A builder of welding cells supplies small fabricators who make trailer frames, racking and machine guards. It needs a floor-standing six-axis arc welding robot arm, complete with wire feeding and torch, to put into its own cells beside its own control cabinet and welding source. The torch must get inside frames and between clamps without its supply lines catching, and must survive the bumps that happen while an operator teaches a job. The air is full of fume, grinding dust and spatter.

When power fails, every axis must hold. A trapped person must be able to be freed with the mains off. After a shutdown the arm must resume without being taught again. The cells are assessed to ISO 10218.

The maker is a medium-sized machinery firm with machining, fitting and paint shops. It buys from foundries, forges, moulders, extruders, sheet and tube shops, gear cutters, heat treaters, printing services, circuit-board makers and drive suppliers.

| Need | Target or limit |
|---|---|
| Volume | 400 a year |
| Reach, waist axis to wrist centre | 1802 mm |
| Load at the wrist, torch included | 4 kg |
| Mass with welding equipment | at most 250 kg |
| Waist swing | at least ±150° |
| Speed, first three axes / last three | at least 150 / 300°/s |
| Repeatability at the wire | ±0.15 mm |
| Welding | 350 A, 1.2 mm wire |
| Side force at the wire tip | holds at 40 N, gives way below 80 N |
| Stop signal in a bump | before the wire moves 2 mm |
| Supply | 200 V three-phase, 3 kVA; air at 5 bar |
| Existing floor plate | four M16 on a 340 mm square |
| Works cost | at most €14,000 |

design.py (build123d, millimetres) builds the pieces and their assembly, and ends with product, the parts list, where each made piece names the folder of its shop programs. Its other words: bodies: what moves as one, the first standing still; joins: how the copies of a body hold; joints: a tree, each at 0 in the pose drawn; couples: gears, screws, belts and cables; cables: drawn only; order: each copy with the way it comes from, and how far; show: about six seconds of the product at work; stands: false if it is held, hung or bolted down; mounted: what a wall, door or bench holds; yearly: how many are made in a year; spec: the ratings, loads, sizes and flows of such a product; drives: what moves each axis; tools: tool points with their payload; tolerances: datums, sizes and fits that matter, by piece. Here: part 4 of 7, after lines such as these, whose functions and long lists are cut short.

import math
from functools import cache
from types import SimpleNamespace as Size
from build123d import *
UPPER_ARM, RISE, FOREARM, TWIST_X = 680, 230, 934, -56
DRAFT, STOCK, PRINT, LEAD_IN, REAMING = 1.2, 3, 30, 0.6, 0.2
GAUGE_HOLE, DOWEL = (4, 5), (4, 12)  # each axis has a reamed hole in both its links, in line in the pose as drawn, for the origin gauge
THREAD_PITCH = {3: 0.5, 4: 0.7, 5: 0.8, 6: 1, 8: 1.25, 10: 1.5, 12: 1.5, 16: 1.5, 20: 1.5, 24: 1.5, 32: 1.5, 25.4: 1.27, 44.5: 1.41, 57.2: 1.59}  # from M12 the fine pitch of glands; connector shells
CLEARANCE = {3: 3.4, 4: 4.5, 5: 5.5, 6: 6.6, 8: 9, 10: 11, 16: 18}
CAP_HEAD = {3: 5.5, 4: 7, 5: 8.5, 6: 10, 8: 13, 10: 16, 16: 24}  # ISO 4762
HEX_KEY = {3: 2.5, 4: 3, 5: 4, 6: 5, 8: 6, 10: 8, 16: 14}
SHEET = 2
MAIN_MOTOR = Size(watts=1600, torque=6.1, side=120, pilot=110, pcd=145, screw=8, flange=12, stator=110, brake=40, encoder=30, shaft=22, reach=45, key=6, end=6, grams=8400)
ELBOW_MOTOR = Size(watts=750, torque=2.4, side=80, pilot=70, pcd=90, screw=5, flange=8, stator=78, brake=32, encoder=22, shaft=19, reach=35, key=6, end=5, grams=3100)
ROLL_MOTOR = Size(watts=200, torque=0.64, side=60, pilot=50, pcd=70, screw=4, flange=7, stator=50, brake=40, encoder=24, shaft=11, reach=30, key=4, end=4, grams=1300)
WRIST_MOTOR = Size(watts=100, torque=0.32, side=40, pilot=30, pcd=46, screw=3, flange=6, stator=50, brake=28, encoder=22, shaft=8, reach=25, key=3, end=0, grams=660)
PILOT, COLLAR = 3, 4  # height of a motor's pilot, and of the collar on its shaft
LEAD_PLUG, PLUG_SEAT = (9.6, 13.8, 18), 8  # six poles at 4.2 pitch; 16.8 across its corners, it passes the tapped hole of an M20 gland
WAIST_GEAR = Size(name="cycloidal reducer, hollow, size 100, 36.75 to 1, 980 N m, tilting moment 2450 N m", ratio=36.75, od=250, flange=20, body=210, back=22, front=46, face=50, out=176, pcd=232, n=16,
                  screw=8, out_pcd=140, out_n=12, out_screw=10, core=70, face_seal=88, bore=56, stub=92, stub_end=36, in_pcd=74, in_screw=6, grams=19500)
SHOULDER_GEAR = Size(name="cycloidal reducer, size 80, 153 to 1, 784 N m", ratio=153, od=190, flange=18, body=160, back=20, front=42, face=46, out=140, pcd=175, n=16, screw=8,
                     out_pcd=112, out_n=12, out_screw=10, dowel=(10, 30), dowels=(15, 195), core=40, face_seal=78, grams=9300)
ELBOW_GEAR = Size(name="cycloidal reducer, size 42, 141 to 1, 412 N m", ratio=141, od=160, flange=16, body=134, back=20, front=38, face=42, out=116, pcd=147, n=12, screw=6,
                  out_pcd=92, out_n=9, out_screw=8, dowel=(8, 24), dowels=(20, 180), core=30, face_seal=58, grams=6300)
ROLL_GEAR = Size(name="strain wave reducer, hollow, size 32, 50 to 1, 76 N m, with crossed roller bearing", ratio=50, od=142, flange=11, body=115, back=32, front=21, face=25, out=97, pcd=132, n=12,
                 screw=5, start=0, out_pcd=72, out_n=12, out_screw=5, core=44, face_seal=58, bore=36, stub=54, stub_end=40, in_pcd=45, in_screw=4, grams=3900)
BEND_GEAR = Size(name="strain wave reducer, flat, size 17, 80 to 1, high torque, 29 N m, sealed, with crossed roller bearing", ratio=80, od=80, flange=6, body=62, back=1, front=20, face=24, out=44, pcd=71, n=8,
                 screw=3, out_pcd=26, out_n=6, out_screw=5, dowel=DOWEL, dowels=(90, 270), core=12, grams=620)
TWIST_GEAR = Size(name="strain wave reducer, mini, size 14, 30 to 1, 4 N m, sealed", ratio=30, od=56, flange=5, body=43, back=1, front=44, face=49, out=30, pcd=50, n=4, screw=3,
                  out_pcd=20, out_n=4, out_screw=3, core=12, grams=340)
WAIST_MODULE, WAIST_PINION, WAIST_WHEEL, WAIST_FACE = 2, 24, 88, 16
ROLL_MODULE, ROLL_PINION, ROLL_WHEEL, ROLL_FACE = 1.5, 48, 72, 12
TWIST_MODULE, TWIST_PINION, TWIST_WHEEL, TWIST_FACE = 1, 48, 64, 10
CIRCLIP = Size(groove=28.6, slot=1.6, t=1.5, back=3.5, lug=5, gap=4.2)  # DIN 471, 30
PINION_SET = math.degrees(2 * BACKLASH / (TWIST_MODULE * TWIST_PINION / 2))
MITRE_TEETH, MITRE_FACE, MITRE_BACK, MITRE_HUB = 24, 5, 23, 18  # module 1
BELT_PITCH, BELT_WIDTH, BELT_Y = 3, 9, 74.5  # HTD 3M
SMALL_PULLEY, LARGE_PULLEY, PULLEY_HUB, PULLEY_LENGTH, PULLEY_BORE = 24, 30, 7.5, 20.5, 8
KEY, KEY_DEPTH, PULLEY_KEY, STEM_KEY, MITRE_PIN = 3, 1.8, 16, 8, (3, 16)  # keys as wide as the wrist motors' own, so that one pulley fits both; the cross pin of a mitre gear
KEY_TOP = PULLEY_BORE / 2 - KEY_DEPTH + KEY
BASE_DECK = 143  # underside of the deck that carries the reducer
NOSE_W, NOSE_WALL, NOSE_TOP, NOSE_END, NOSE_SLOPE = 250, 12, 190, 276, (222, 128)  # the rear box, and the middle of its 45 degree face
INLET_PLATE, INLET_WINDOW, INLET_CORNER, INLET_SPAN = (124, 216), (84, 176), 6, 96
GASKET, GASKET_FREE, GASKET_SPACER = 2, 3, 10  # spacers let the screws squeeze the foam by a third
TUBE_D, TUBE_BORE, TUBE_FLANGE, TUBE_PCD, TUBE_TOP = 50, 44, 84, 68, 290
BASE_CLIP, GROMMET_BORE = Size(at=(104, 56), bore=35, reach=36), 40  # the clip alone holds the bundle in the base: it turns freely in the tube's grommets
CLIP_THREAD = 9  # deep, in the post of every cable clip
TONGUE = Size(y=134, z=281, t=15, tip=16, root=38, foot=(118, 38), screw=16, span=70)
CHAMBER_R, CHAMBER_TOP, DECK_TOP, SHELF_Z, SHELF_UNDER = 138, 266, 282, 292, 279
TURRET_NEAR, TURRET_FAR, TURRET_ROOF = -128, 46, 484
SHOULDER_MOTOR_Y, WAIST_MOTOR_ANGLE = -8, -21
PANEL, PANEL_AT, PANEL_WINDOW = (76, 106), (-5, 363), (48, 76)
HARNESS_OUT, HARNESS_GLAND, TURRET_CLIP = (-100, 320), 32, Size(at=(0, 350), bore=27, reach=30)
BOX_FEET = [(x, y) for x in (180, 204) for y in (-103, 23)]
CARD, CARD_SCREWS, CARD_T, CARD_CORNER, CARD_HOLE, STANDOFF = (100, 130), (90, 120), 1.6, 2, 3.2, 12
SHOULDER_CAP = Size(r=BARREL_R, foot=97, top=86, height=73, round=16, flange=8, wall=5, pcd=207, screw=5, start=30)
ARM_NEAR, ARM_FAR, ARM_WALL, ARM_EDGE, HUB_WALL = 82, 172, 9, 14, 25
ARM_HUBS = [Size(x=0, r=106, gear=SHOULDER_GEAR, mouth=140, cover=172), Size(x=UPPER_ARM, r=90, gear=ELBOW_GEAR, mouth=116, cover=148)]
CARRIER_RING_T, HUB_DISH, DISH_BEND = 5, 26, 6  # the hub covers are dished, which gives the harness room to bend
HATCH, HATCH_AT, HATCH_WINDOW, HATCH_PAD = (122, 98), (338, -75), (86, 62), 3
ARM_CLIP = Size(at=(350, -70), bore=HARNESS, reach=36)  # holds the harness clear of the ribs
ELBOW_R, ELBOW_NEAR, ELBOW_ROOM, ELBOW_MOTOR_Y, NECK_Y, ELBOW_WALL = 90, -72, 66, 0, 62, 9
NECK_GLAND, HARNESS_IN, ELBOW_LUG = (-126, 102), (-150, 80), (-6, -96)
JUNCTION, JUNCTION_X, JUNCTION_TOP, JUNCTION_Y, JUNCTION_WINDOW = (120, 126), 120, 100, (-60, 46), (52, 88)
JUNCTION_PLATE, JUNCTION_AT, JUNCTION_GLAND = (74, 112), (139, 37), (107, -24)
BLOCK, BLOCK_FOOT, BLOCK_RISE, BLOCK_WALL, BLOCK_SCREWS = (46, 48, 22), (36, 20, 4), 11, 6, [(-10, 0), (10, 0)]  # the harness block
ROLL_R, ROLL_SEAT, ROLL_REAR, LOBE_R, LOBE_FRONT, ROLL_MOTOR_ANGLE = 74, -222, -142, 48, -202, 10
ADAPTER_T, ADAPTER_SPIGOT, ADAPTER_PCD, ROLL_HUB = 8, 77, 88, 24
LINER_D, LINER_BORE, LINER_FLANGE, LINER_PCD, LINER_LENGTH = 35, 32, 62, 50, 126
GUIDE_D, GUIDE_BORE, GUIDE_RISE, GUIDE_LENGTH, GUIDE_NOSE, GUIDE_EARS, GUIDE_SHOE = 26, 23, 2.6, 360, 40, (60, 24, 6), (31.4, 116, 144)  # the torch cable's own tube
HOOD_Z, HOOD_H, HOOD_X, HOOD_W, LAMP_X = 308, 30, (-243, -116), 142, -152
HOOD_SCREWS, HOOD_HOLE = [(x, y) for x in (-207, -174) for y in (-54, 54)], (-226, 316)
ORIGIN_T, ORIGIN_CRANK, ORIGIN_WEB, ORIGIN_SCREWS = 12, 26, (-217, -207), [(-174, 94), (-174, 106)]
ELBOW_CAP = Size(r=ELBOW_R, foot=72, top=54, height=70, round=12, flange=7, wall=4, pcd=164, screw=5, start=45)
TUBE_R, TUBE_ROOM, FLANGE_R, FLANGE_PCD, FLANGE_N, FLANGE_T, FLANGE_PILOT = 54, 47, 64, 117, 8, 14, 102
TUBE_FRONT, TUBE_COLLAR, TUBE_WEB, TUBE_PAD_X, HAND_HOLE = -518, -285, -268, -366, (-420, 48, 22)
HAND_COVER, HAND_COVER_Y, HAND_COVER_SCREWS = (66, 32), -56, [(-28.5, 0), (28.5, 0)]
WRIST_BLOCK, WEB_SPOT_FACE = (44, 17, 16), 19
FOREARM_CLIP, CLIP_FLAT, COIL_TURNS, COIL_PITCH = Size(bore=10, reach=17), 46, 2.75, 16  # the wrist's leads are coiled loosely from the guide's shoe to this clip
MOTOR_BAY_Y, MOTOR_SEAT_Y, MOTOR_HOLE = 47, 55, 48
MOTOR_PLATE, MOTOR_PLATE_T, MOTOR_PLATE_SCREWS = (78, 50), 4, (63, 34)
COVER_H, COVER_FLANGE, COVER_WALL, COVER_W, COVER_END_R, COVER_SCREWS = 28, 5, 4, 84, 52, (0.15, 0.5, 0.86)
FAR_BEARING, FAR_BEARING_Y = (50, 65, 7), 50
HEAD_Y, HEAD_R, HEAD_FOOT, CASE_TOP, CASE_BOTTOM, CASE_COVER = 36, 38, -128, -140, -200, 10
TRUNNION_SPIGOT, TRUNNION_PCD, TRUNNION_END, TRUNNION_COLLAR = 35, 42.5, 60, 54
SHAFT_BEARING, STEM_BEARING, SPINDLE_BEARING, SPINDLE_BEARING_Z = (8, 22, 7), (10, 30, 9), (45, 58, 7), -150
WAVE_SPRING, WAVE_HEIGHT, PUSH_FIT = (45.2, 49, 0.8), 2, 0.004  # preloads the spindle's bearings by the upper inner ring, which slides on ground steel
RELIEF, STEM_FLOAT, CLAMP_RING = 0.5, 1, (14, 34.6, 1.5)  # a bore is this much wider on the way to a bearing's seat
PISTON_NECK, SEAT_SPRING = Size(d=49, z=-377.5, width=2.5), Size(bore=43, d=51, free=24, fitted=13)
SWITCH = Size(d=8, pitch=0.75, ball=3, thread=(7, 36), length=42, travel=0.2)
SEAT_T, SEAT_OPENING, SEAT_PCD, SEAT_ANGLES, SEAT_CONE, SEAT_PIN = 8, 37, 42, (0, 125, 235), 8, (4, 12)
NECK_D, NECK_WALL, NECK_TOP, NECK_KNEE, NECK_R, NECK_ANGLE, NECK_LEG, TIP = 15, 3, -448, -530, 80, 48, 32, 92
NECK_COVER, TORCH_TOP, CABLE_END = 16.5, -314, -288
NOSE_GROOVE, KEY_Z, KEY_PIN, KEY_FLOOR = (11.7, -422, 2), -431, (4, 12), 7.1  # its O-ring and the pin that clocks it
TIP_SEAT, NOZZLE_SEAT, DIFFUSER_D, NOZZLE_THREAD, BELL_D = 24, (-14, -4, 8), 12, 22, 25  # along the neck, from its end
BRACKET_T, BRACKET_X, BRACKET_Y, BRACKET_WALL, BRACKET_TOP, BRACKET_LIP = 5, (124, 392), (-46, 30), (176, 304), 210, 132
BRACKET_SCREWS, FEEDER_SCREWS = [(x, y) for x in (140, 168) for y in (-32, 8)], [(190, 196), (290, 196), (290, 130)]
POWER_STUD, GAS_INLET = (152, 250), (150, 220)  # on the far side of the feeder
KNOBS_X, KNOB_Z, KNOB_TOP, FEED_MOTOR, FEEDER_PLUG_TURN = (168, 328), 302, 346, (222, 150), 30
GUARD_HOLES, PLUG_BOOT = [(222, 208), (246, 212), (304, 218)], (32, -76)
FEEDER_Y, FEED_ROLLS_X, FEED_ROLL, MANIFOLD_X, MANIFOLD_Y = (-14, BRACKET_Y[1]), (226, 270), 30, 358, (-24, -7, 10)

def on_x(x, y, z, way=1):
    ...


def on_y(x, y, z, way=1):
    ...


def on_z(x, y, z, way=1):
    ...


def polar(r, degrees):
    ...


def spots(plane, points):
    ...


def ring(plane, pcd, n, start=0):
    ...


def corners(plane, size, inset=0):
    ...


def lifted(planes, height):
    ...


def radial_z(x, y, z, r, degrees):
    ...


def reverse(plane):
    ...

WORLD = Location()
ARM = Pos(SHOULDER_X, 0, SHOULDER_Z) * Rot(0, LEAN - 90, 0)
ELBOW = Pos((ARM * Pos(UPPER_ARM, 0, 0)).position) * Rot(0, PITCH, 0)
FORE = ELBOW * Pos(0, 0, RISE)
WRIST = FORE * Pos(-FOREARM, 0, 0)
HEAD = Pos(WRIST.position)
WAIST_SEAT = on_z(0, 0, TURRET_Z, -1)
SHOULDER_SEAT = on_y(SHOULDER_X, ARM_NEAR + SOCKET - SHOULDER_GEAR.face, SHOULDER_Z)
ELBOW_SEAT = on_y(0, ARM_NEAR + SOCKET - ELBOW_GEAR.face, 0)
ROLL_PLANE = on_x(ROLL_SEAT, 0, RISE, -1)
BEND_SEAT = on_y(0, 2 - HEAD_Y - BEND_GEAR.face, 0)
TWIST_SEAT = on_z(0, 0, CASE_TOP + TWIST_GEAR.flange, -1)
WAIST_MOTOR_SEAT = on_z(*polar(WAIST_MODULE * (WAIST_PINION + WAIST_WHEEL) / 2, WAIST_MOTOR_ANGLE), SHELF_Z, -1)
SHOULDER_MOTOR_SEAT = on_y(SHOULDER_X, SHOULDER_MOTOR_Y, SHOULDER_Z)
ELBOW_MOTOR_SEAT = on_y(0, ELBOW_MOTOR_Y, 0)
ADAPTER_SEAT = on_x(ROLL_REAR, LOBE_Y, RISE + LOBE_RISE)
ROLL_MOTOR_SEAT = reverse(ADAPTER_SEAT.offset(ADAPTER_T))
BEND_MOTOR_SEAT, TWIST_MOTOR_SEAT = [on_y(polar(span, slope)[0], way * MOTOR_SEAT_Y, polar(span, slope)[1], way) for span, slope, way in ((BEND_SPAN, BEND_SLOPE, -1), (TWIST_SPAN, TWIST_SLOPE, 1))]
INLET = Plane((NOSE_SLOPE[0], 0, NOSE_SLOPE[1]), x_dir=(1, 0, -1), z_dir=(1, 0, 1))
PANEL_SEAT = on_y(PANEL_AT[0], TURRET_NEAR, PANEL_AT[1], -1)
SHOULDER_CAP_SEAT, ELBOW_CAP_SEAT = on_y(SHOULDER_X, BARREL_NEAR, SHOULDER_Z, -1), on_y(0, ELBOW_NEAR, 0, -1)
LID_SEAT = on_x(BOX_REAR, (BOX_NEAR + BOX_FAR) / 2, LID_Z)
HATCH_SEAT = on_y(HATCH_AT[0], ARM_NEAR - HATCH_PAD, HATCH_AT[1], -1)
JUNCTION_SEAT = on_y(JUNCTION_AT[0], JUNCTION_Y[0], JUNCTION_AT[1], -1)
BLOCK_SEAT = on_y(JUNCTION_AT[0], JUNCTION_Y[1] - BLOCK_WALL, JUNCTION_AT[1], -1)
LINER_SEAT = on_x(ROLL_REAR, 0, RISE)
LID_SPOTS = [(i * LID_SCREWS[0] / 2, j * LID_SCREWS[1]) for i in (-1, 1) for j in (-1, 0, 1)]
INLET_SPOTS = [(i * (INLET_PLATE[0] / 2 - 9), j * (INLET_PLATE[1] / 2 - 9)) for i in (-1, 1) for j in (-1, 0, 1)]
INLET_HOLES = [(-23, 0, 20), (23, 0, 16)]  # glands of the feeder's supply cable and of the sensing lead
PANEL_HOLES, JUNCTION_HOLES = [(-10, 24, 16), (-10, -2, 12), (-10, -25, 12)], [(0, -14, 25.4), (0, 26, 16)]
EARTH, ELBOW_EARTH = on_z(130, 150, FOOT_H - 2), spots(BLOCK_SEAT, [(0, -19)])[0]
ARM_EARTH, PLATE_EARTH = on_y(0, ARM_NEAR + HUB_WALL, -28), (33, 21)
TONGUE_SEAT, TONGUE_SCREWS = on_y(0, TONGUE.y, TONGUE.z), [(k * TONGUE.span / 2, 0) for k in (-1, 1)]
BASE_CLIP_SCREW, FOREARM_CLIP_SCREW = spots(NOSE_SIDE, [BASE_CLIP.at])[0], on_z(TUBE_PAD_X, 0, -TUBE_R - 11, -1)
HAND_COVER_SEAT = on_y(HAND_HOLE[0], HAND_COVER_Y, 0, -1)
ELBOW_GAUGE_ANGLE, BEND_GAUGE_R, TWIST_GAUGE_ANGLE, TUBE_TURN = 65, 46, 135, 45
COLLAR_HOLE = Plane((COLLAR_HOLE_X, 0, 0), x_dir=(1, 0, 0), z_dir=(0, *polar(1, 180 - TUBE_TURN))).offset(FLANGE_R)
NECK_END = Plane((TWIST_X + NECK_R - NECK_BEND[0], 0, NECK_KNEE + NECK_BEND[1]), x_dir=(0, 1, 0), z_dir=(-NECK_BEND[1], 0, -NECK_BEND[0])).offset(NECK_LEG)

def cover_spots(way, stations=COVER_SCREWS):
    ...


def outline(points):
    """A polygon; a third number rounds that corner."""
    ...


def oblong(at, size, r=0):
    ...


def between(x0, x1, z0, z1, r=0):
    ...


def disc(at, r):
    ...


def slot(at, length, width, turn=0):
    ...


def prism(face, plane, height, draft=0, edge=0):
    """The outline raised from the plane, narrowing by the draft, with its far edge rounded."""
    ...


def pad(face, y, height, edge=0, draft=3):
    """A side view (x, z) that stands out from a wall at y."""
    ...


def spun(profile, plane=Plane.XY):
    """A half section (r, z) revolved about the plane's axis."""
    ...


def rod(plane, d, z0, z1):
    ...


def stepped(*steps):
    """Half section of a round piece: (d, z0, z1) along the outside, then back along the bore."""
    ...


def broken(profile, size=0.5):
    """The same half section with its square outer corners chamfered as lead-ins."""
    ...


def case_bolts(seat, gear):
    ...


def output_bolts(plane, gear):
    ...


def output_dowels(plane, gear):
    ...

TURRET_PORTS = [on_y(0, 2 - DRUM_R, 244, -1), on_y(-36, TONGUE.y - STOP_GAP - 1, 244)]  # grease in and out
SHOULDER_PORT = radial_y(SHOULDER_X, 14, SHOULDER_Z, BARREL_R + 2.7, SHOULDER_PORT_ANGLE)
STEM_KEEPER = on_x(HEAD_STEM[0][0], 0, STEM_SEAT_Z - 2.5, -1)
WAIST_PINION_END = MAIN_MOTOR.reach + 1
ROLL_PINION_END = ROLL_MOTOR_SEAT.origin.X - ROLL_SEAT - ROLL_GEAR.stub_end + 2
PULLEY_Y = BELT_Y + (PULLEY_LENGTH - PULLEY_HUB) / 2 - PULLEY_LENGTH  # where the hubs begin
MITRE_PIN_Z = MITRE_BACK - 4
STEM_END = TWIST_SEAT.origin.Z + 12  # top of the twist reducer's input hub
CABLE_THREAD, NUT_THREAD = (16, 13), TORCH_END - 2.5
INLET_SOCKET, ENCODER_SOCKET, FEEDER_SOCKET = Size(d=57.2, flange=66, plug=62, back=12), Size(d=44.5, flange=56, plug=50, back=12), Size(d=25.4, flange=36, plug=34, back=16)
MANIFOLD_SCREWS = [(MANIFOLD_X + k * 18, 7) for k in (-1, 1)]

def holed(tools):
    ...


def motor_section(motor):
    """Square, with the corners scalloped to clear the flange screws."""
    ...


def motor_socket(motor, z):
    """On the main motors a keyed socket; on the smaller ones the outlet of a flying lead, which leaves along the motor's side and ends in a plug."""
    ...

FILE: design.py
def motor_brake(motor):
    top, middle = -motor.stator, -motor.stator - motor.brake / 2
    with BuildPart() as brake:
        add(prism(motor_section(motor), Plane.XY.offset(top), -motor.brake))
        add(motor_socket(motor, middle))
        holed([rod(Plane.XY, motor.side * 0.6 + 1, middle - 0.2, middle + 3.2), rod(Plane.XY, motor.shaft + 5, middle, top), rod(Plane.XY, motor.shaft / 2 + 0.1, top - motor.brake, middle)])
    return brake.part


def motor_encoder(motor):
    top, r = -motor.stator - motor.brake, min(motor.side / 2 - 1, 42)
    with BuildPart() as encoder:
        add(spun([(0, top - motor.encoder), (r, top - motor.encoder, 3), (r, top), *stepped((motor.shaft / 2 + 1, top, top - motor.encoder / 2 - 1)), (0, top - motor.encoder / 2 - 1)]))
        add(motor_socket(motor, top - motor.encoder / 2))
    return encoder.part


def reducer_case(gear):
    hollow = gear.core + 0.2
    with BuildPart() as case:  # z = 0 is the back of the flange, the output looks along z
        add(spun(broken(stepped((gear.body - 0.03, -gear.back, 0), (gear.od, 0, gear.flange), (gear.body - 0.03, gear.flange, gear.front), (gear.out + 0.1, gear.front, 4 - gear.back), (hollow, 4 - gear.back, -gear.back)))))
        holed(rod(p, CLEARANCE[gear.screw], 0, gear.flange) for p in case_bolts(Plane.XY, gear))
        if gear.n > 4 and gear.back > 1:
            holed([spun(stepped((gear.body + 5.4, 0, 1.6), (gear.body + 0.1, 1.6, 0)))])  # O-ring groove
    return case.part


def reducer_output(gear):
    with BuildPart() as output:
        add(spun(broken(stepped((gear.out - 0.03, 4.1 - gear.back, gear.face), (gear.core + 0.2, gear.face, 4.1 - gear.back)))))
        holed(rod(p, gear.out_screw, -2.5 * gear.out_screw, 0) for p in output_bolts(Plane.XY.offset(gear.face), gear))
        if hasattr(gear, "dowels"):
            holed(rod(p, gear.dowel[0], -gear.dowel[1] / 2, 0) for p in output_dowels(Plane.XY.offset(gear.face), gear))
        if hasattr(gear, "face_seal"):
            holed([spun(stepped((gear.face_seal + 4.7, gear.face - 1.6, gear.face), (gear.face_seal - 0.6, gear.face, gear.face - 1.6)))])  # O-ring groove
    return output.part


def hollow_input(gear):
    with BuildPart() as sleeve:
        add(spun(broken(stepped((gear.stub, -gear.stub_end, -gear.back - 0.1), (gear.core, -gear.back - 0.1, gear.face - 1), (gear.bore, gear.face - 1, -gear.stub_end)))))
        holed(rod(p, gear.in_screw, 0, 1.8 * gear.in_screw) for p in ring(Plane.XY.offset(-gear.stub_end), gear.in_pcd, 6))
    return sleeve.part


def input_gear(gear, motor, length):
    """The reducer's input gear, bored and keyed for the motor; z = 0 is the motor's flange."""
    with BuildPart() as shaft:
        add(spun(broken(stepped((gear.core, COLLAR, length), (CAP_HEAD[motor.end] + 1, length, motor.reach + 12), (CLEARANCE[motor.end], motor.reach + 12, motor.reach + 1), (motor.shaft, motor.reach + 1, COLLAR)), 0.8)))
        holed([prism(between(0, motor.shaft / 2 + 0.4 * motor.key + 0.3, -motor.key / 2, motor.key / 2), Plane.XY.offset(COLLAR), motor.reach - COLLAR)])
    return shaft.part


def make_bend_input():
    gear, end = BEND_GEAR, BEND_SEAT.origin.Y + PULLEY_Y
    with BuildPart() as shaft:
        add(spun(broken([(0, -end - PULLEY_LENGTH), *stepped((PULLEY_BORE, -end - PULLEY_LENGTH, -end), (gear.core, -end, gear.face - 4)), (0, gear.face - 4)])))
        add(prism(slot((0, -end - 1 - PULLEY_KEY / 2), PULLEY_KEY, KEY - 0.02, 90), Plane.YZ, KEY_TOP))
    return shaft.part


def hub_keyway(z0, z1):
    return prism(between(0, KEY_TOP + 0.2, -KEY / 2, KEY / 2), Plane.XY.offset(z0), z1 - z0)


def make_twist_input():
    gear, top = TWIST_GEAR, TWIST_SEAT.origin.Z - STEM_END
    with BuildPart() as hub:
        add(spun([(0, top + 10.5), *stepped((PULLEY_BORE, top + 10.5, top), (16, top, -gear.back - 0.1), (gear.core, -gear.back - 0.1, gear.face - 6)), (0, gear.face - 6)]))
        holed([hub_keyway(top, top + 10.5)])
    return hub.part


# ================================================================ bought: transmission parts
def pitch_radius(teeth):
    return teeth * BELT_PITCH / (2 * math.pi)


@cache
def pulley(teeth):
    r, rim = pitch_radius(teeth) - 0.38, 1.2
    with BuildPart() as wheel:
        add(spun(stepped((18, 0, PULLEY_HUB), (2 * r + 4, PULLEY_HUB, PULLEY_HUB + rim), (2 * r, PULLEY_HUB + rim, PULLEY_LENGTH - rim), (2 * r + 4, PULLEY_LENGTH - rim, PULLEY_LENGTH), (PULLEY_BORE, PULLEY_LENGTH, 0))))
        holed(rod(p, 2.1, PULLEY_HUB + rim, PULLEY_LENGTH - rim) for p in ring(Plane.XY, 2 * r - 0.4, teeth))
        holed([hub_keyway(0, PULLEY_LENGTH), rod(on_x(0, 0, PULLEY_HUB / 2), 4, 0, 10)])
    return wheel.part


def belt(driven, driver, span):
    """Round a pulley at the origin and one at x = span."""
    def loop(grow):
        a, b = pitch_radius(driven) + grow, pitch_radius(driver) + grow
        turn = math.degrees(math.acos((a - b) / span))
        p, q = polar(a, turn), (span + polar(b, turn)[0], polar(b, turn)[1])
        return Wire([Edge.make_line(p, q), Edge.make_three_point_arc(q, (span + b, 0), (q[0], -q[1])), Edge.make_line((q[0], -q[1]), (p[0], -p[1])), Edge.make_three_point_arc((p[0], -p[1]), (-a, 0), p)])
    with BuildPart() as band:
        add(Solid.extrude(Face(loop(1), [loop(-0.38)]).moved(Pos(0, 0, -BELT_WIDTH / 2)), (0, 0, BELT_WIDTH)))
    return band.part


@cache
def make_mitre_gear():
    cone, lean = MITRE_TEETH / 2 * math.sqrt(2), math.sqrt(0.5)
    at = lambda along, up: ((along + up) * lean, (along - up) * lean)  # along the pitch cone from its apex, and square to it
    toe = 1 - MITRE_FACE / cone
    with BuildPart() as gear:
        add(spun([(PULLEY_BORE / 2, at(cone * toe, -1.6)[1]), at(cone * toe, -1.6), at(cone * toe, toe), at(cone, 1), at(cone, -2.6), (MITRE_HUB / 2, at(cone, -2.6)[1]), (MITRE_HUB / 2, MITRE_BACK - 0.5),
                  (6.2, MITRE_BACK - 0.5), (6.2, MITRE_BACK), (PULLEY_BORE / 2, MITRE_BACK)]))
        half = [(0.46, -1.25), (0.58, -0.7), (0.86, 0), (1.36, 1.1)]  # half a tooth's gap
        section = lambda f: Wire.make_polygon([(at(cone, up)[0] * f, w * f, at(cone, up)[1] * f) for w, up in half + [(-w, up) for w, up in half[::-1]]])
        gap = Solid.make_loft([section(toe - 0.05), section(1.03)], ruled=True)
        holed(gap.rotate(Axis.Z, 360 * k / MITRE_TEETH) for k in range(MITRE_TEETH))
        holed([rod(on_x(0, 0, MITRE_PIN_Z), MITRE_PIN[0], -10, 10)])
    return gear.part


@cache
def bearing_ring(size, outer):
    bore, od, width = size
    split, ball = bore + 0.32 * (od - bore), 0.14 * (od - bore)
    with BuildPart() as race:
        add(spun(broken(stepped((od, 0, width), (split + 0.1, width, 0)) if outer else stepped((split, 0, width), (bore, width, 0)), 0.25)))
        if size in (FAR_BEARING, SPINDLE_BEARING):
            with Locations((0, 0, width / 2)):
                Torus((od + bore) / 4, ball + 0.03 * outer, mode=Mode.SUBTRACT if outer else Mode.ADD)
    return race.part

@cache
def lip_seal(size):
    r, wall, width = size[0] / 2, (size[1] - size[0]) / 2, size[2]
    shell = [(0.93, 0), (1, 0.1), (1, 0.9), (0.93, 1), (0.76, 1), (0.72, 0.28)]
    lip = [(0.3, 0.28), (0.3, 0.95), (0.23, 0.95), (0, 0.72), (0.2, 0.28), (0.22, 0)]
    with BuildPart() as seal:
        add(spun([(r + a * wall, b * width) for a, b in shell] + [(r + a * width, b * width) for a, b in lip]))
    return seal.part


@cache
def o_ring(bore, cord=2):
    with BuildPart() as seal:
        Torus((bore + cord) / 2, cord / 2)
    return seal.part


def make_wave_spring():
    (bore, od, t), rise = WAVE_SPRING, (WAVE_HEIGHT - WAVE_SPRING[2]) / 2
    rim = lambda d: Edge.make_spline([(*polar(d / 2, a), rise * (1 + math.cos(math.radians(4 * a)))) for a in range(0, 360, 9)], periodic=True)
    with BuildPart() as spring:  # at its working height
        add(Solid.extrude(Face.make_surface_from_curves(rim(bore), rim(od)), (0, 0, t)))
    return spring.part


def make_seating_spring():
    with BuildPart() as spring:
        add(spun(stepped((SEAT_SPRING.d, 0, SEAT_SPRING.fitted), (SEAT_SPRING.bore, SEAT_SPRING.fitted, 0))))
    return spring.part


# ================================================================ bought: fasteners and fittings
def hexagon(across):
    return Face(Wire.make_polygon([polar(across / math.sqrt(3), 60 * k) for k in range(6)]))


@cache
def screw(standard, d, length):
    tip = 0.6 * THREAD_PITCH[d]
    shank = [(0, -length), (d / 2 - tip, -length), (d / 2, tip - length), (d / 2, 0)]
    r, top, key = {"ISO4762": (CAP_HEAD[d] / 2, d, HEX_KEY[d]), "ISO7380": (0.95 * d, 0.55 * d, 0.62 * d), "ISO4026": (d / 2, 0, d / 2)}[standard]
    head = {"ISO4762": [(r, 0), (r, 0.9 * d), (r - 0.1 * d, top)], "ISO7380": [(r, 0), (r, 0.15 * top), (0.9 * r, 0.4 * top), (0.41 * r, top)], "ISO4026": []}[standard]
    with BuildPart() as bolt:
        add(spun([*shank, *head, (0, top)]))
        holed([prism(hexagon(key), Plane.XY.offset(top), -0.55 * (top or d))])
    return bolt.part


@cache
def washer(bore, od, thickness):
    with BuildPart() as flat:
        add(spun(stepped((od, 0, thickness), (bore, thickness, 0))))
    return flat.part


@cache
def make_dowel(size=DOWEL):
    d, length = size
    with BuildPart() as pin:
        add(spun(broken([(0, 0), *stepped((d, 0, length)), (0, length)], d / 10)))
    return pin.part


@cache
def make_seat_pin():
    d, length = SEAT_PIN
    with BuildPart() as pin:  # z = 0 is the tip
        with Locations((0, 0, d / 2)):
            Sphere(d / 2)
        add(spun([(0, d / 2), (d / 2, d / 2), (d / 2, length - 0.3), (d / 2 - 0.3, length), (0, length)]))
    return pin.part


@cache
def spring_pin(size):
    d, length = size
    with BuildPart() as pin:
        add(spun(broken(stepped((d, -length / 2, length / 2), (d - 1.2, length / 2, -length / 2)), 0.2)))
    return pin.part


def make_circlip():
    inner = CIRCLIP.groove / 2
    eyes = [(k * (CIRCLIP.gap / 2 + 2), -inner - CIRCLIP.lug / 2) for k in (-1, 1)]
    with BuildPart() as clip:
        with BuildSketch():
            add(disc((0, 0.2 * CIRCLIP.back), inner + 0.8 * CIRCLIP.back))
            add([oblong((x, y + 1), (4, CIRCLIP.lug + 1), 0.5) for x, y in eyes])
            add([disc((0, 0), inner), between(-CIRCLIP.gap / 2, CIRCLIP.gap / 2, -2 * inner, 0), *[disc(p, 1) for p in eyes]], mode=Mode.SUBTRACT)
        extrude(amount=CIRCLIP.t)
    return clip.part


@cache
def parallel_key(length):
    with BuildPart() as key:
        add(prism(slot(((length - KEY) / 2, 0), length, KEY), Plane.XY, KEY))
    return key.part


def make_earth_nut():
    with BuildPart() as nut:  # ISO 4032 M4
        add(prism(hexagon(7), Plane.XY, 3.2))
        holed([rod(Plane.XY, 4, 0, 3.2)])
    return nut.part


def make_key_pin():
    d, length = KEY_PIN
    with BuildPart() as pin:  # the ridges of its grooved half bite into the sleeve
        add(spun(broken([(0, 0), *stepped((d - 0.05, 0, length / 2), (d + 0.08, length / 2, length)), (0, length)], 0.3)))
    return pin.part


@cache
def make_card_spacer():
    with BuildPart() as spacer:
        add(prism(hexagon(5.5), Plane.XY, STANDOFF))
        holed([rod(Plane.XY, 3, 0, STANDOFF)])
    return spacer.part


@cache
def make_eye_bolt():
    with BuildPart() as bolt:  # DIN 580 M10
        add(spun([(0, -17), (4.1, -17), (5, -16), (5, 0), (12.5, 0), (12.5, 3.6), (3, 8), (0, 8)]))
        with Locations(Location((0, 0, 24), (90, 0, 0))):
            Torus(18.5, 4.5)
    return bolt.part


@cache
def gland(thread, bore):
    with BuildPart() as body:
        add(prism(hexagon(thread + 4), Plane.XY, 4))
        add(spun([(0, -9), (thread / 2, -9), (thread / 2, 6), (thread / 2 + 1.5, 6), (thread / 2 + 1.5, 18, 4), (0, 18)]))
        holed([rod(Plane.XY, bore, -9, 18)])
    return body.part


@cache
def panel_nut(thread):
    with BuildPart() as nut:
        add(prism(hexagon(thread + 5), Plane.XY, 4))
        holed([rod(Plane.XY, thread, 0, 4)])
    return nut.part


@cache
def grease_nipple(d):
    with BuildPart() as nipple:  # DIN 71412 A
        add(prism(hexagon(d + 1), Plane.XY, 3))
        add(spun([(0, -5.5), (d / 2, -5.5), (d / 2, 0), (2.4, 0), (2.4, 6), (3.25, 7.5), (2.2, 10), (0, 10)]))
    return nipple.part


@cache
def grease_plug(d):
    with BuildPart() as plug:
        add(spun([(0, -6), (d / 2 - 0.6, -6), (d / 2, -5.4), (d / 2, 0), (0, 0)]))
        holed([prism(hexagon(d / 2), Plane.XY, -3.5)])
    return plug.part


@cache
def panel_socket(d, flange, height, back=16):
    """A round device that goes through a panel and is held by a nut behind it."""
    with BuildPart() as socket:
        add(spun([(0, -back), (d / 2, -back), (d / 2, 0), (flange / 2, 0), (flange / 2, 3), (d / 2, 3), (d / 2, height, 1.5), (0, height)]))
    return socket.part


def plug_places(rise, height, rows):
    """Four sockets to a row, on the floors of their pockets."""
    return spots(Plane.XY.offset(height - PLUG_SEAT), [((LEAD_PLUG[0] + 1.2) * (k - 1.5), rise + (LEAD_PLUG[1] + 1.6) * ((rows - 1) / 2 - row)) for row in range(rows) for k in range(4)])


# The harness ends in twelve socket housings, which clip into the block: a row for 200 V with the brakes, a row for feeder, valve and lamp, and a row for the encoders.
BLOCK_PLUGS, WRIST_PLUGS = plug_places(BLOCK_RISE, BLOCK[2], 3), plug_places(0, WRIST_BLOCK[2], 1)


def plug_section():
    w, h = LEAD_PLUG[0] / 2, LEAD_PLUG[1] / 2
    return outline([(-w, -h), (w, -h), (w, h - 2), (w - 2, h), (-w, h)])


def make_harness_block():
    with BuildPart() as block:
        add(prism(oblong((0, 0), BLOCK_FOOT[:2], 2), Plane.XY, BLOCK_FOOT[2]))
        add(prism(oblong((0, BLOCK_RISE), BLOCK[:2], 1), Plane.XY.offset(BLOCK_FOOT[2]), BLOCK[2] - BLOCK_FOOT[2]))
        holed([*[rod(p, 4, 0, 8) for p in spots(Plane.XY, BLOCK_SCREWS)], *[prism(plug_section(), p, PLUG_SEAT) for p in BLOCK_PLUGS]])
    return block.part


def make_wrist_block():
    with BuildPart() as block:
        add(prism(oblong((0, 0), WRIST_BLOCK[:2], 1), Plane.XY, WRIST_BLOCK[2]))
        holed([*[rod(p, 4, 0, 7) for p in spots(Plane.XY, BLOCK_SCREWS)], *[prism(plug_section(), p, PLUG_SEAT) for p in WRIST_PLUGS]])
    return block.part


@cache
def make_lead_plug():
    with BuildPart() as plug:
        add(prism(plug_section(), Plane.XY, LEAD_PLUG[2]))
    return plug.part


def cable_clip(clip):
    """A hinged, rubber-lined ring on a tapped post; the cable runs along x."""
    with BuildPart() as part:
        add(prism(hexagon(10), Plane.XY, clip.reach - clip.bore / 2 - 1))
        add(spun(stepped((clip.bore + 6, -7, 7), (clip.bore, 7, -7)), on_x(0, 0, clip.reach)))
        holed([rod(Plane.XY, 6, 0, CLIP_THREAD)])
    return part.part


@cache
def make_waist_grommet():
    bore = GROMMET_BORE / 2
    with BuildPart() as grommet:  # a press fit in the tube
        add(spun([*stepped((TUBE_D - 1, -4, 0), (TUBE_BORE + 0.1, 0, 11)), (TUBE_BORE / 2 - 0.5, 14), (bore, 14), (bore, -4, 3)]))
    return grommet.part


def make_cut_out_switch():
    r, (start, end) = SWITCH.ball / 2, SWITCH.thread
    with BuildPart() as switch:  # z = 0 is the tip of its plunger
        with Locations((0, 0, r)):
            Sphere(r)
        add(spun([(0, r), *stepped((SWITCH.ball, r, start - 2), (6, start - 2, start), (SWITCH.d, start, end)), (0, end)]))
        add(prism(hexagon(6), Plane.XY.offset(end), SWITCH.length - end))
    return switch.part


def make_wrist_vent():
    with BuildPart() as vent:
        add(prism(hexagon(16), Plane.XY, 4))
        add(spun([(0, -9), *stepped((12, -9, 7)), (8.5, 7, 1), (8.5, 16, 2), (0, 16)]))
        holed([rod(Plane.XY, 6, -9, 12), *[rod(radial_z(0, 0, 10, 0, angle), 2, -9, 9) for angle in (0, 90)]])
    return vent.part


def make_air_regulator():
    with BuildPart() as regulator:
        add(spun([(0, -10), *stepped((6, -10, 0), (14, 0, 14), (26, 14, 42), (22, 42, 78)), (13, 78), (13, 96, 3), (0, 96)]))  # stud, bowl and knob
        add(prism(oblong((0, 0), (34, 30), 3), Plane.XY.offset(42), 30, edge=2))
    return regulator.part


@cache
def make_release_button():
    with BuildPart() as button:
        add(rod(Plane.XY, PANEL_HOLES[0][2], -24, 0))
        add(prism(oblong((0, 0), (26, 26), 2), Plane.XY, 12))
        holed([prism(oblong((0, 0), (21, 21), 1), Plane.XY.offset(7), 5)])  # the key lies 5 under its guard
    return button.part


@cache
def make_servo_lamp():
    with BuildPart() as lamp:
        add(spun([(0, -12), (8, -12), (8, 0), (11.5, 0), (11.5, 4), (10, 4), (10, 14, 6), (0, 14)]))
    return lamp.part


def plug_shell(socket, height, length):
    """An angled plug on its socket; the cable leaves along x."""
    with BuildPart() as plug:
        add(spun([(socket.d / 2, 3), (socket.plug / 2 + 2, 3, 1), (socket.plug / 2 + 2, 18, 1), (socket.plug / 2, 18), (socket.plug / 2, height + socket.plug / 2, socket.plug / 2 - 2), (0, height + socket.plug / 2), (0, 16), (socket.d / 2, 16)]))
        add(spun([(0, 0), (socket.plug / 2 - 3, 0), (socket.plug / 2 - 3, length - 16), (socket.plug / 2, length - 16), (socket.plug / 2, length, 2), (0, length)], on_x(0, 0, height)))
    return plug.part


@cache
def make_inlet_plug():
    return plug_shell(INLET_SOCKET, 50, 62)


@cache
def make_encoder_plug():
    return plug_shell(ENCODER_SOCKET, 46, 62)


@cache
def make_feeder_plug():
    return plug_shell(FEEDER_SOCKET, 44, 66)


# ================================================================ bought: wire feeder and welding parts
def make_wire_feeder():
    near, far = FEEDER_Y
    side = outline([(140, 208, 4), (160, 208), (172, 118, 8), (312, 118, 8), (312, 196, 20), (392, 208, 4), (392, 266, 4), (140, 266, 4)])
    guard = outline([(156, 262, 4), (156, 230, 6), (196, 226, 20), (226, 190, 22), (268, 200, 20), (290, 210, 20), (390, 210, 5), (394, 262, 5)])
    with BuildPart() as frame:
        add(pad(side, far, near - far, 2, 0))
        add(pad(outline([(176, 190, 4), (176, 120, 10), (296, 120, 10), (310, 190, 4)]), near, -22, 4, 4))  # gear case
        for x, way in zip(KNOBS_X, (1, -1)):  # pressure arms
            add(pad(outline([(x - way * 12, 264), (x + way * 72, 264), (x + way * 72, 290, 8), (x + way * 40, 294, 12), (x + way * 20, 282, 8), (x - way * 12, 282, 4)]), 14, -26, 2, 0))
            add([rod(on_z(x, 0, 0), 14, 280, KNOB_Z), rod(on_z(x, 0, 0), 8, KNOB_Z, KNOB_Z + 16)])
        for x in FEED_ROLLS_X:
            add([spun([(0, 0), *stepped((FEED_ROLL - 0.2, 0, 5), (FEED_ROLL - 2, 5, 7), (FEED_ROLL - 0.2, 7, 12)), (0, 12)], on_y(x, near, RISE + k * FEED_ROLL / 2, -1)) for k in (-1, 1)])
        add(rod(on_x(0, 0, RISE), 26, 122, 142))  # torch socket
        add(rod(on_x(0, 0, RISE), 20, 390, 406))  # wire inlet
        add([rod(on_y(POWER_STUD[0], far, POWER_STUD[1]), 22, -1, 20), rod(on_y(GAS_INLET[0], far, GAS_INLET[1]), 16, -1, 16)])  # covered stud of the welding cable, gas elbow
        add(pad(guard, near, -38, 4, 2) - pad(between(204, 292, 180, 270), near, -16, draft=0))
        add(spun([(0, 0), (30, 0), (30, 22, 4), (17, 22), (17, 34, 3), (0, 34)], on_y(FEED_MOTOR[0], near - 22, FEED_MOTOR[1], -1)))  # motor and encoder
        holed(rod(on_y(x, far, z), 6, -14, 0) for x, z in FEEDER_SCREWS)
        holed(rod(on_y(x, near - 38, z), 7, 0, 5) for x, z in GUARD_HOLES)  # for the guard's screws
    return frame.part


@cache
def make_feeder_knob():
    with BuildPart() as knob:
        add(spun([(0, 0), (19, 0, 2), (19, KNOB_TOP - KNOB_Z, 5), (0, KNOB_TOP - KNOB_Z)]))
        holed([rod(Plane.XY, 8, 0, 20), *[rod(p, 5, 10, 50) for p in ring(Plane.XY, 39, 12)]])
    return knob.part


def make_torch_plug():
    d, end = PLUG_BOOT
    with BuildPart() as plug:  # with its rubber boot
        add(spun([(0, end), (d / 2 - 2, end, 2), (d / 2, end + 12), (d / 2, 8), (15, 10), (17, 40), (17, 62), (20, 62, 1), (20, 92, 1), (16, 92), (16, 108), (21, 108, 1), (21, 136, 1), (13, 136), (13, 122), (0, 122)], on_x(0, 0, RISE)))
    return plug.part


def make_cable_nipple():
    d, depth = CABLE_THREAD
    with BuildPart() as nipple:
        add(prism(hexagon(19), Plane.XY, 8))
        add(spun([(0, 2.5 - depth), *stepped((d, 2.5 - depth, 8), (18, 8, CABLE_END - TORCH_TOP)), (0, CABLE_END - TORCH_TOP)]))
        holed([rod(Plane.XY, 8, -depth, CABLE_END - TORCH_TOP)])
    return nipple.part


def make_gas_valve():
    with BuildPart() as valve:
        add(prism(between(MANIFOLD_X - 28, MANIFOLD_X + 28, -36, 22, 3), on_z(0, 0, JUNCTION_TOP), -30, edge=2))
        for y in MANIFOLD_Y:  # hose couplings
            add(spun([(0, 0), (7, 0), (7, 10), (5, 10), (5, 30), (0, 30)], on_x(MANIFOLD_X + 28, y, JUNCTION_TOP - 17)))
            add(spun([(0, 0), (7, 0), (7, 10), (5, 10), (5, 22), (0, 22)], on_x(MANIFOLD_X - 28, y, JUNCTION_TOP - 17, -1)))
        holed(rod(on_z(x, y, JUNCTION_TOP), 6, -13, 0) for x, y in MANIFOLD_SCREWS)
    return valve.part


def make_nozzle_seat():
    """Insulates the nozzle; M12 x 1 inside, M22 x 1 outside. A wear part, like the contact tip."""
    low, shoulder, high = NOZZLE_SEAT
    with BuildPart() as seat:
        add(spun([(10, low), (BELL_D / 2, low + 4), (BELL_D / 2, shoulder), *stepped((NOZZLE_THREAD - 1.6, shoulder, shoulder + 2), (NOZZLE_THREAD, shoulder + 2, high - 0.6)), (NOZZLE_THREAD / 2 - 0.6, high),
                  *stepped((DIFFUSER_D, high, 0), (NECK_D + 0.1, 0, low))]))
    return seat.part


def make_contact_tip():
    end = TIP - NECK_LEG - TIP_SEAT - 1
    with BuildPart() as tip:  # M6, for 1.2 wire
        add(spun([(0.7, -7), (2.5, -7), (3, -6.4), (3, 0), (4, 0), (4, end - 8), (2, end), (0.7, end)]))
    return tip.part


def make_air_fitting():
    with BuildPart() as fitting:
        add(prism(hexagon(9), Plane.XY, 5))
        add(spun([(0, -4), *stepped((5, -4, 5), (8.6, 5, 16)), (0, 16)]))
        holed([rod(Plane.XY, 2.5, -4, 6), rod(Plane.XY, 4, 6, 16)])
    return fitting.part


# ================================================================ where the parts sit
def at(link, plane, turn=0):
    return link * plane.location * Rot(0, 0, turn)


def facing(plane, other):
    """The turn about a plane's axis that points its x at another axis."""
    p = plane.to_local_coords(other.origin)
    return math.degrees(math.atan2(p.Y, p.X))


TUBE = FORE * Rot(TUBE_TURN, 0, 0)
SPINDLE = HEAD * Pos(TWIST_X, 0, 0)
TORCH_TIP = HEAD * NECK_END.location
WAIST_INPUT = at(WORLD, reverse(WAIST_SEAT.offset(-WAIST_GEAR.stub_end)), WAIST_MOTOR_ANGLE + 180 / WAIST_WHEEL)
ROLL_END = reverse(ROLL_PLANE.offset(-ROLL_GEAR.stub_end))
ROLL_INPUT = at(ELBOW, ROLL_END, facing(ROLL_END, ADAPTER_SEAT) + 180 / ROLL_WHEEL)
TWIST_OUTPUT = at(HEAD, TWIST_SEAT, 180 / TWIST_PINION - PINION_SET / 2)
PINION = TWIST_OUTPUT * Pos(0, 0, TWIST_GEAR.face)
CROSS = at(HEAD, on_y(0, 0, 0))
STEM = at(HEAD, on_z(0, 0, 0, -1), 180 / MITRE_TEETH)
FLIP = Rot(180, 0, 0)

# motor, its place, the place of its rotor
MOTORS = {
    "Waist": (MAIN_MOTOR, at(WORLD, WAIST_MOTOR_SEAT, 180), at(WORLD, WAIST_MOTOR_SEAT, facing(WAIST_MOTOR_SEAT, WAIST_SEAT))),
    "Shoulder": (MAIN_MOTOR, at(WORLD, SHOULDER_MOTOR_SEAT), at(WORLD, SHOULDER_MOTOR_SEAT)),
    "Elbow": (ELBOW_MOTOR, at(ELBOW, ELBOW_MOTOR_SEAT, -90), at(ELBOW, ELBOW_MOTOR_SEAT)),
    "Roll": (ROLL_MOTOR, at(ELBOW, ROLL_MOTOR_SEAT, 90), at(ELBOW, ROLL_MOTOR_SEAT, facing(ROLL_MOTOR_SEAT, ROLL_PLANE))),
    "Bend": (WRIST_MOTOR, at(WRIST, BEND_MOTOR_SEAT, 180), at(WRIST, BEND_MOTOR_SEAT)),
    "Twist": (WRIST_MOTOR, at(WRIST, TWIST_MOTOR_SEAT), at(WRIST, TWIST_MOTOR_SEAT)),
}
ROTOR = {axis: place for axis, (_, _, place) in MOTORS.items()}
# reducer, the place of its case, the place of its output
REDUCERS = {
    "Waist": (WAIST_GEAR, at(WORLD, WAIST_SEAT), at(WORLD, WAIST_SEAT)),
    "Shoulder": (SHOULDER_GEAR, at(WORLD, SHOULDER_SEAT), at(ARM, on_y(0, SHOULDER_SEAT.origin.Y, 0))),
    "Elbow": (ELBOW_GEAR, at(ELBOW, ELBOW_SEAT), at(ARM, on_y(UPPER_ARM, ELBOW_SEAT.origin.Y, 0))),
    "Roll": (ROLL_GEAR, at(ELBOW, ROLL_PLANE), at(TUBE, on_x(ROLL_SEAT, 0, 0, -1))),
    "Bend": (BEND_GEAR, at(WRIST, BEND_SEAT), at(HEAD, BEND_SEAT)),
    "Twist": (TWIST_GEAR, at(HEAD, TWIST_SEAT), TWIST_OUTPUT),
}
PULLEY_UP = Pos(0, 0, PULLEY_Y - MOTOR_SEAT_Y)
BEND_PULLEY = at(WRIST, on_y(0, -PULLEY_Y, 0, -1))
SMALL_PULLEYS = [ROTOR["Bend"] * PULLEY_UP, ROTOR["Twist"] * PULLEY_UP, CROSS * Pos(0, 0, PULLEY_Y)]
HUB_COVERS = [on_y(hub.x, ARM_FAR + STOCK, 0) for hub in ARM_HUBS]
HUB_GLANDS, CARRIER_SEATS = lifted(HUB_COVERS, HUB_DISH), [on_y(hub.x, ARM_NEAR + HUB_WALL, 0) for hub in ARM_HUBS]
INLET_TOP = INLET.offset(GASKET + SHEET + 1)
INLET_SOCKETS = spots(INLET_TOP, [(0, k * INLET_SPAN / 2) for k in (-1, 1)])
INLET_GLANDS = spots(INLET_TOP, [p[:2] for p in INLET_HOLES])
PANEL_DEVICES = spots(PANEL_SEAT.offset(SHEET), [p[:2] for p in PANEL_HOLES])
FEEDER_OUTLET, VALVE_OUTLET = spots(JUNCTION_SEAT.offset(SHEET), [p[:2] for p in JUNCTION_HOLES])
CARD_SEAT = reverse(LID_SEAT.offset(-STANDOFF))
MAIN_GLANDS = [at(WORLD, on_y(HARNESS_OUT[0], TURRET_FAR, HARNESS_OUT[1])), *[at(ARM, p.offset(SHEET)) for p in HUB_GLANDS], at(ELBOW, on_y(HARNESS_IN[0], NECK_Y, HARNESS_IN[1]))]
MAIN_NIPPLES = [at(WORLD, TURRET_PORTS[0]), *[at(ARM, p) for p in CARRIER_SEATS], at(WORLD, SHOULDER_PORT)]
WRIST_GLAND_SEAT, GUIDE_SEAT = on_z(*JUNCTION_GLAND, JUNCTION_TOP), reverse(LINER_SEAT.offset(6))
PLATE_EARTH_SEAT = spots(reverse(INLET.offset(GASKET)), [(PLATE_EARTH[0], -PLATE_EARTH[1])])[0]
TURRET_CLIP_SEAT, ARM_CLIP_SEAT = on_y(TURRET_CLIP.at[0], TURRET_FAR - 10, TURRET_CLIP.at[1], -1), on_y(ARM_CLIP.at[0], ARM_FAR - ARM_WALL, ARM_CLIP.at[1], -1)
BASE_CLIP_SEAT, FOREARM_CLIP_SEAT = reverse(BASE_CLIP_SCREW).offset(NOSE_WALL + STOCK * math.sin(math.radians(DRAFT))), on_z(TUBE_PAD_X, 0, -CLIP_FLAT)
CLAMP_RING_SEAT = on_y(0, 12 - HEAD_Y, 0)
HARNESS_BLOCK, WRIST_SOCKETS = at(ELBOW, BLOCK_SEAT), at(TUBE, reverse(HAND_COVER_SEAT))
CAP, BUTTON, GRUB = "ISO4762", "ISO7380", "ISO4026"


def top(height):
    return Plane.XY.offset(height)


def motor_screws(axis):
    motor, place, _ = MOTORS[axis]
    return place, ring(reverse(top(-motor.flange)), motor.pcd, 4, 45)


ON_THE_KEY = [on_x(KEY_TOP + 4, 0, PULLEY_HUB / 2)]  # a pulley's set screw

# name: standard, thread, length, body, link, and the faces that the heads bear on
# Cap screws are of class 12.9. Every screw goes in with thread locker, and the motors' flanges and the covers with liquid gasket
SCREWS = {
    "Cable tube screw": (CAP, 5, 16, "base", WORLD, ring(on_z(0, 0, BASE_DECK - 8, -1), TUBE_PCD, 4, 45)),
    "Waist carrier bolt": (CAP, 10, 40, "base", WORLD, output_bolts(on_z(0, 0, BASE_DECK, -1), WAIST_GEAR)),
    "Inlet screw": (BUTTON, 5, 12, "base", WORLD, spots(INLET_TOP, INLET_SPOTS)),
    "Earth screw": (CAP, 6, 8, "base", WORLD, [EARTH.offset(1.6)]),
    "Plate earth screw": (BUTTON, 4, 10, "base", WORLD, spots(INLET_TOP, [PLATE_EARTH])),
    "Base clip screw": (BUTTON, 6, 20, "base", WORLD, [BASE_CLIP_SCREW]),
    "Turret stop screw": (CAP, TONGUE.screw, 40, "turret", WORLD, spots(TONGUE_SEAT.offset(TONGUE.t), TONGUE_SCREWS)),
    "Turret clip screw": (BUTTON, 6, 16, "turret", WORLD, [on_y(TURRET_CLIP.at[0], TURRET_FAR, TURRET_CLIP.at[1])]),
    "Waist case bolt": (CAP, 8, 30, "turret", WORLD, case_bolts(WAIST_SEAT.offset(WAIST_GEAR.flange), WAIST_GEAR)),
    "Waist wheel screw": (CAP, 6, 16, "waist input", WAIST_INPUT, ring(top(WAIST_FACE - 9.5), WAIST_GEAR.in_pcd, 6)),
    "Waist pinion screw": (CAP, 6, 20, "waist rotor", ROTOR["Waist"], [top(WAIST_PINION_END + 3)]),
    "Waist motor screw": (CAP, 8, 25, "turret", *motor_screws("Waist")),
    "Shoulder case bolt": (CAP, 8, 35, "turret", WORLD, case_bolts(SHOULDER_SEAT.offset(SHOULDER_GEAR.flange), SHOULDER_GEAR)),
    "Shoulder input screw": (CAP, 6, 25, "shoulder rotor", ROTOR["Shoulder"], [top(MAIN_MOTOR.reach + 12)]),
    "Shoulder motor screw": (CAP, 8, 25, "turret", *motor_screws("Shoulder")),
    "Shoulder cap screw": (CAP, 5, 16, "turret", WORLD, ring(SHOULDER_CAP_SEAT.offset(SHOULDER_CAP.flange - 2), SHOULDER_CAP.pcd, 4, SHOULDER_CAP.start)),
    "Panel screw": (BUTTON, 4, 8, "turret", WORLD, corners(PANEL_SEAT.offset(SHEET), PANEL, 8)),
    "Motor box screw": (CAP, 6, 20, "turret", WORLD, [on_z(x, y, SHELF_UNDER + 1, -1) for x, y in BOX_FEET]),
    "Lid screw": (CAP, 4, 8, "turret", WORLD, spots(LID_SEAT.offset(SHEET), LID_SPOTS)),
    "Spacer screw": (BUTTON, 3, 6, "turret", WORLD, corners(LID_SEAT.offset(SHEET), CARD_SCREWS)),
    "Card screw": (BUTTON, 3, 6, "turret", WORLD, corners(CARD_SEAT.offset(CARD_T), CARD_SCREWS)),
    "Shoulder carrier bolt": (CAP, 10, 45, "upper arm", ARM, output_bolts(CARRIER_SEATS[0].offset(CARRIER_RING_T), SHOULDER_GEAR)),
    "Elbow carrier bolt": (CAP, 8, 45, "upper arm", ARM, output_bolts(CARRIER_SEATS[1].offset(CARRIER_RING_T), ELBOW_GEAR)),
    "Hub cover screw": (BUTTON, 5, 10, "upper arm", ARM, [p for hub, seat in zip(ARM_HUBS, HUB_COVERS) for p in ring(seat.offset(SHEET), hub.cover - 14, 6)]),
    "Hatch screw": (BUTTON, 4, 8, "upper arm", ARM, corners(HATCH_SEAT.offset(SHEET), HATCH, 8)),
    "Arm earth screw": (CAP, 5, 8, "upper arm", ARM, [ARM_EARTH.offset(1)]),
    "Arm clip screw": (BUTTON, 6, 16, "upper arm", ARM, [on_y(ARM_CLIP.at[0], ARM_FAR, ARM_CLIP.at[1])]),
    "Elbow case bolt": (CAP, 6, 30, "elbow", ELBOW, case_bolts(ELBOW_SEAT.offset(ELBOW_GEAR.flange), ELBOW_GEAR)),
    "Elbow input screw": (CAP, 5, 25, "elbow rotor", ROTOR["Elbow"], [top(ELBOW_MOTOR.reach + 12)]),
    "Elbow motor screw": (CAP, 5, 16, "elbow", *motor_screws("Elbow")),
    "Elbow cap screw": (CAP, 5, 16, "elbow", ELBOW, ring(ELBOW_CAP_SEAT.offset(ELBOW_CAP.flange - 2), ELBOW_CAP.pcd, 4, ELBOW_CAP.start)),
    "Junction screw": (BUTTON, 4, 8, "elbow", ELBOW, corners(JUNCTION_SEAT.offset(SHEET), JUNCTION_PLATE, 6)),
    "Harness block screw": (BUTTON, 4, 12, "elbow", ELBOW, spots(reverse(BLOCK_SEAT).offset(BLOCK_WALL), BLOCK_SCREWS)),
    "Elbow earth screw": (CAP, 4, 6, "elbow", ELBOW, [ELBOW_EARTH.offset(1)]),
    "Origin block screw": (CAP, 4, 16, "elbow", ELBOW, [on_y(x, 5 - NECK_Y - ORIGIN_T, z, -1) for x, z in ORIGIN_SCREWS]),
    "Roll case screw": (CAP, 5, 25, "elbow", ELBOW, case_bolts(ROLL_PLANE.offset(ROLL_GEAR.front - 5.5), ROLL_GEAR)),
    "Roll wheel screw": (CAP, 4, 12, "roll input", ROLL_INPUT, ring(top(ROLL_FACE - 6.5), ROLL_GEAR.in_pcd, 6)),

    "Roll pinion screw": (CAP, 4, 30, "roll rotor", ROTOR["Roll"], [top(ROLL_PINION_END + 2)]),
    "Roll motor screw": (CAP, 4, 14, "elbow", *motor_screws("Roll")),
    "Adapter screw": (CAP, 4, 14, "elbow", ELBOW, ring(ADAPTER_SEAT.offset(ADAPTER_T), ADAPTER_PCD, 4)),
    "Liner screw": (CAP, 4, 12, "elbow", ELBOW, ring(LINER_SEAT.offset(6), LINER_PCD, 4, 45)),
    "Guide screw": (CAP, 4, 10, "elbow", ELBOW, ring(reverse(GUIDE_SEAT).offset(GUIDE_EARS[2]), LINER_PCD, 2)),
    "Hood screw": (CAP, 4, 40, "elbow", ELBOW, [on_z(x, y, HOOD_Z + HOOD_H) for x, y in HOOD_SCREWS]),
    "Bracket screw": (CAP, 6, 16, "elbow", ELBOW, [on_z(x, y, JUNCTION_TOP + BRACKET_T) for x, y in BRACKET_SCREWS + MANIFOLD_SCREWS]),
    "Feeder screw": (CAP, 6, 16, "elbow", ELBOW, [on_y(x, BRACKET_Y[1] + BRACKET_T, z) for x, z in FEEDER_SCREWS]),
    "Roll output screw": (CAP, 5, 30, "forearm", TUBE, output_bolts(on_x(TUBE_WEB, 0, 0, -1), ROLL_GEAR)),
    "Wrist screw": (CAP, 5, 25, "forearm", TUBE, ring(on_x(TUBE_FRONT + FLANGE_T, 0, 0), FLANGE_PCD, FLANGE_N, 180 / FLANGE_N)),
    "Hand hole screw": (BUTTON, 4, 8, "forearm", TUBE, spots(HAND_COVER_SEAT.offset(SHEET), HAND_COVER_SCREWS)),
    "Wrist block screw": (BUTTON, 4, 8, "forearm", TUBE, spots(HAND_COVER_SEAT.offset(SHEET), BLOCK_SCREWS)),
    "Forearm clip screw": (BUTTON, 6, 25, "forearm", TUBE, [FOREARM_CLIP_SCREW]),
    "Blanking screw": (BUTTON, 6, 6, "forearm", TUBE, [COLLAR_HOLE]),
    "Bend case screw": (CAP, 3, 12, "forearm", WRIST, case_bolts(reverse(BEND_SEAT), BEND_GEAR)),
    "Bend motor screw": (CAP, 3, 10, "forearm", WRIST, ring(BEND_MOTOR_SEAT.offset(MOTOR_PLATE_T), WRIST_MOTOR.pcd, 4, 45)),
    "Twist motor screw": (CAP, 3, 10, "forearm", WRIST, ring(TWIST_MOTOR_SEAT.offset(MOTOR_PLATE_T), WRIST_MOTOR.pcd, 4, 45)),
    "Bend plate screw": (CAP, 4, 12, "forearm", WRIST, corners(BEND_MOTOR_SEAT.offset(MOTOR_PLATE_T), MOTOR_PLATE_SCREWS)),
    "Twist plate screw": (CAP, 4, 12, "forearm", WRIST, corners(TWIST_MOTOR_SEAT.offset(MOTOR_PLATE_T), MOTOR_PLATE_SCREWS)),
    "Bend cover screw": (CAP, 4, 12, "forearm", WRIST, lifted(cover_spots(-1), COVER_FLANGE - 1)),
    "Twist cover screw": (CAP, 4, 12, "forearm", WRIST, lifted(cover_spots(1), COVER_FLANGE - 1)),
    "Bend motor set screw": (GRUB, 4, 4, "bend rotor", SMALL_PULLEYS[0], ON_THE_KEY),
    "Bend pulley set screw": (GRUB, 4, 4, "bend input", BEND_PULLEY, ON_THE_KEY),
    "Twist motor set screw": (GRUB, 4, 4, "twist rotor", SMALL_PULLEYS[1], ON_THE_KEY),
    "Twist pulley set screw": (GRUB, 4, 4, "cross shaft", SMALL_PULLEYS[2], ON_THE_KEY),
    "Stem keeper screw": (GRUB, 5, 20, "head", HEAD, [STEM_KEEPER.offset(-2.5)]),
    "Bend output screw": (CAP, 5, 20, "head", HEAD, output_bolts(CLAMP_RING_SEAT.offset(CLAMP_RING[2]), BEND_GEAR)),
    "Trunnion screw": (CAP, 4, 30, "head", CROSS, ring(top(TRUNNION_END - 2.5), TRUNNION_PCD, 4, 45)),
    "Twist reducer screw": (CAP, 3, 12, "head", HEAD, case_bolts(reverse(TWIST_SEAT), TWIST_GEAR)),
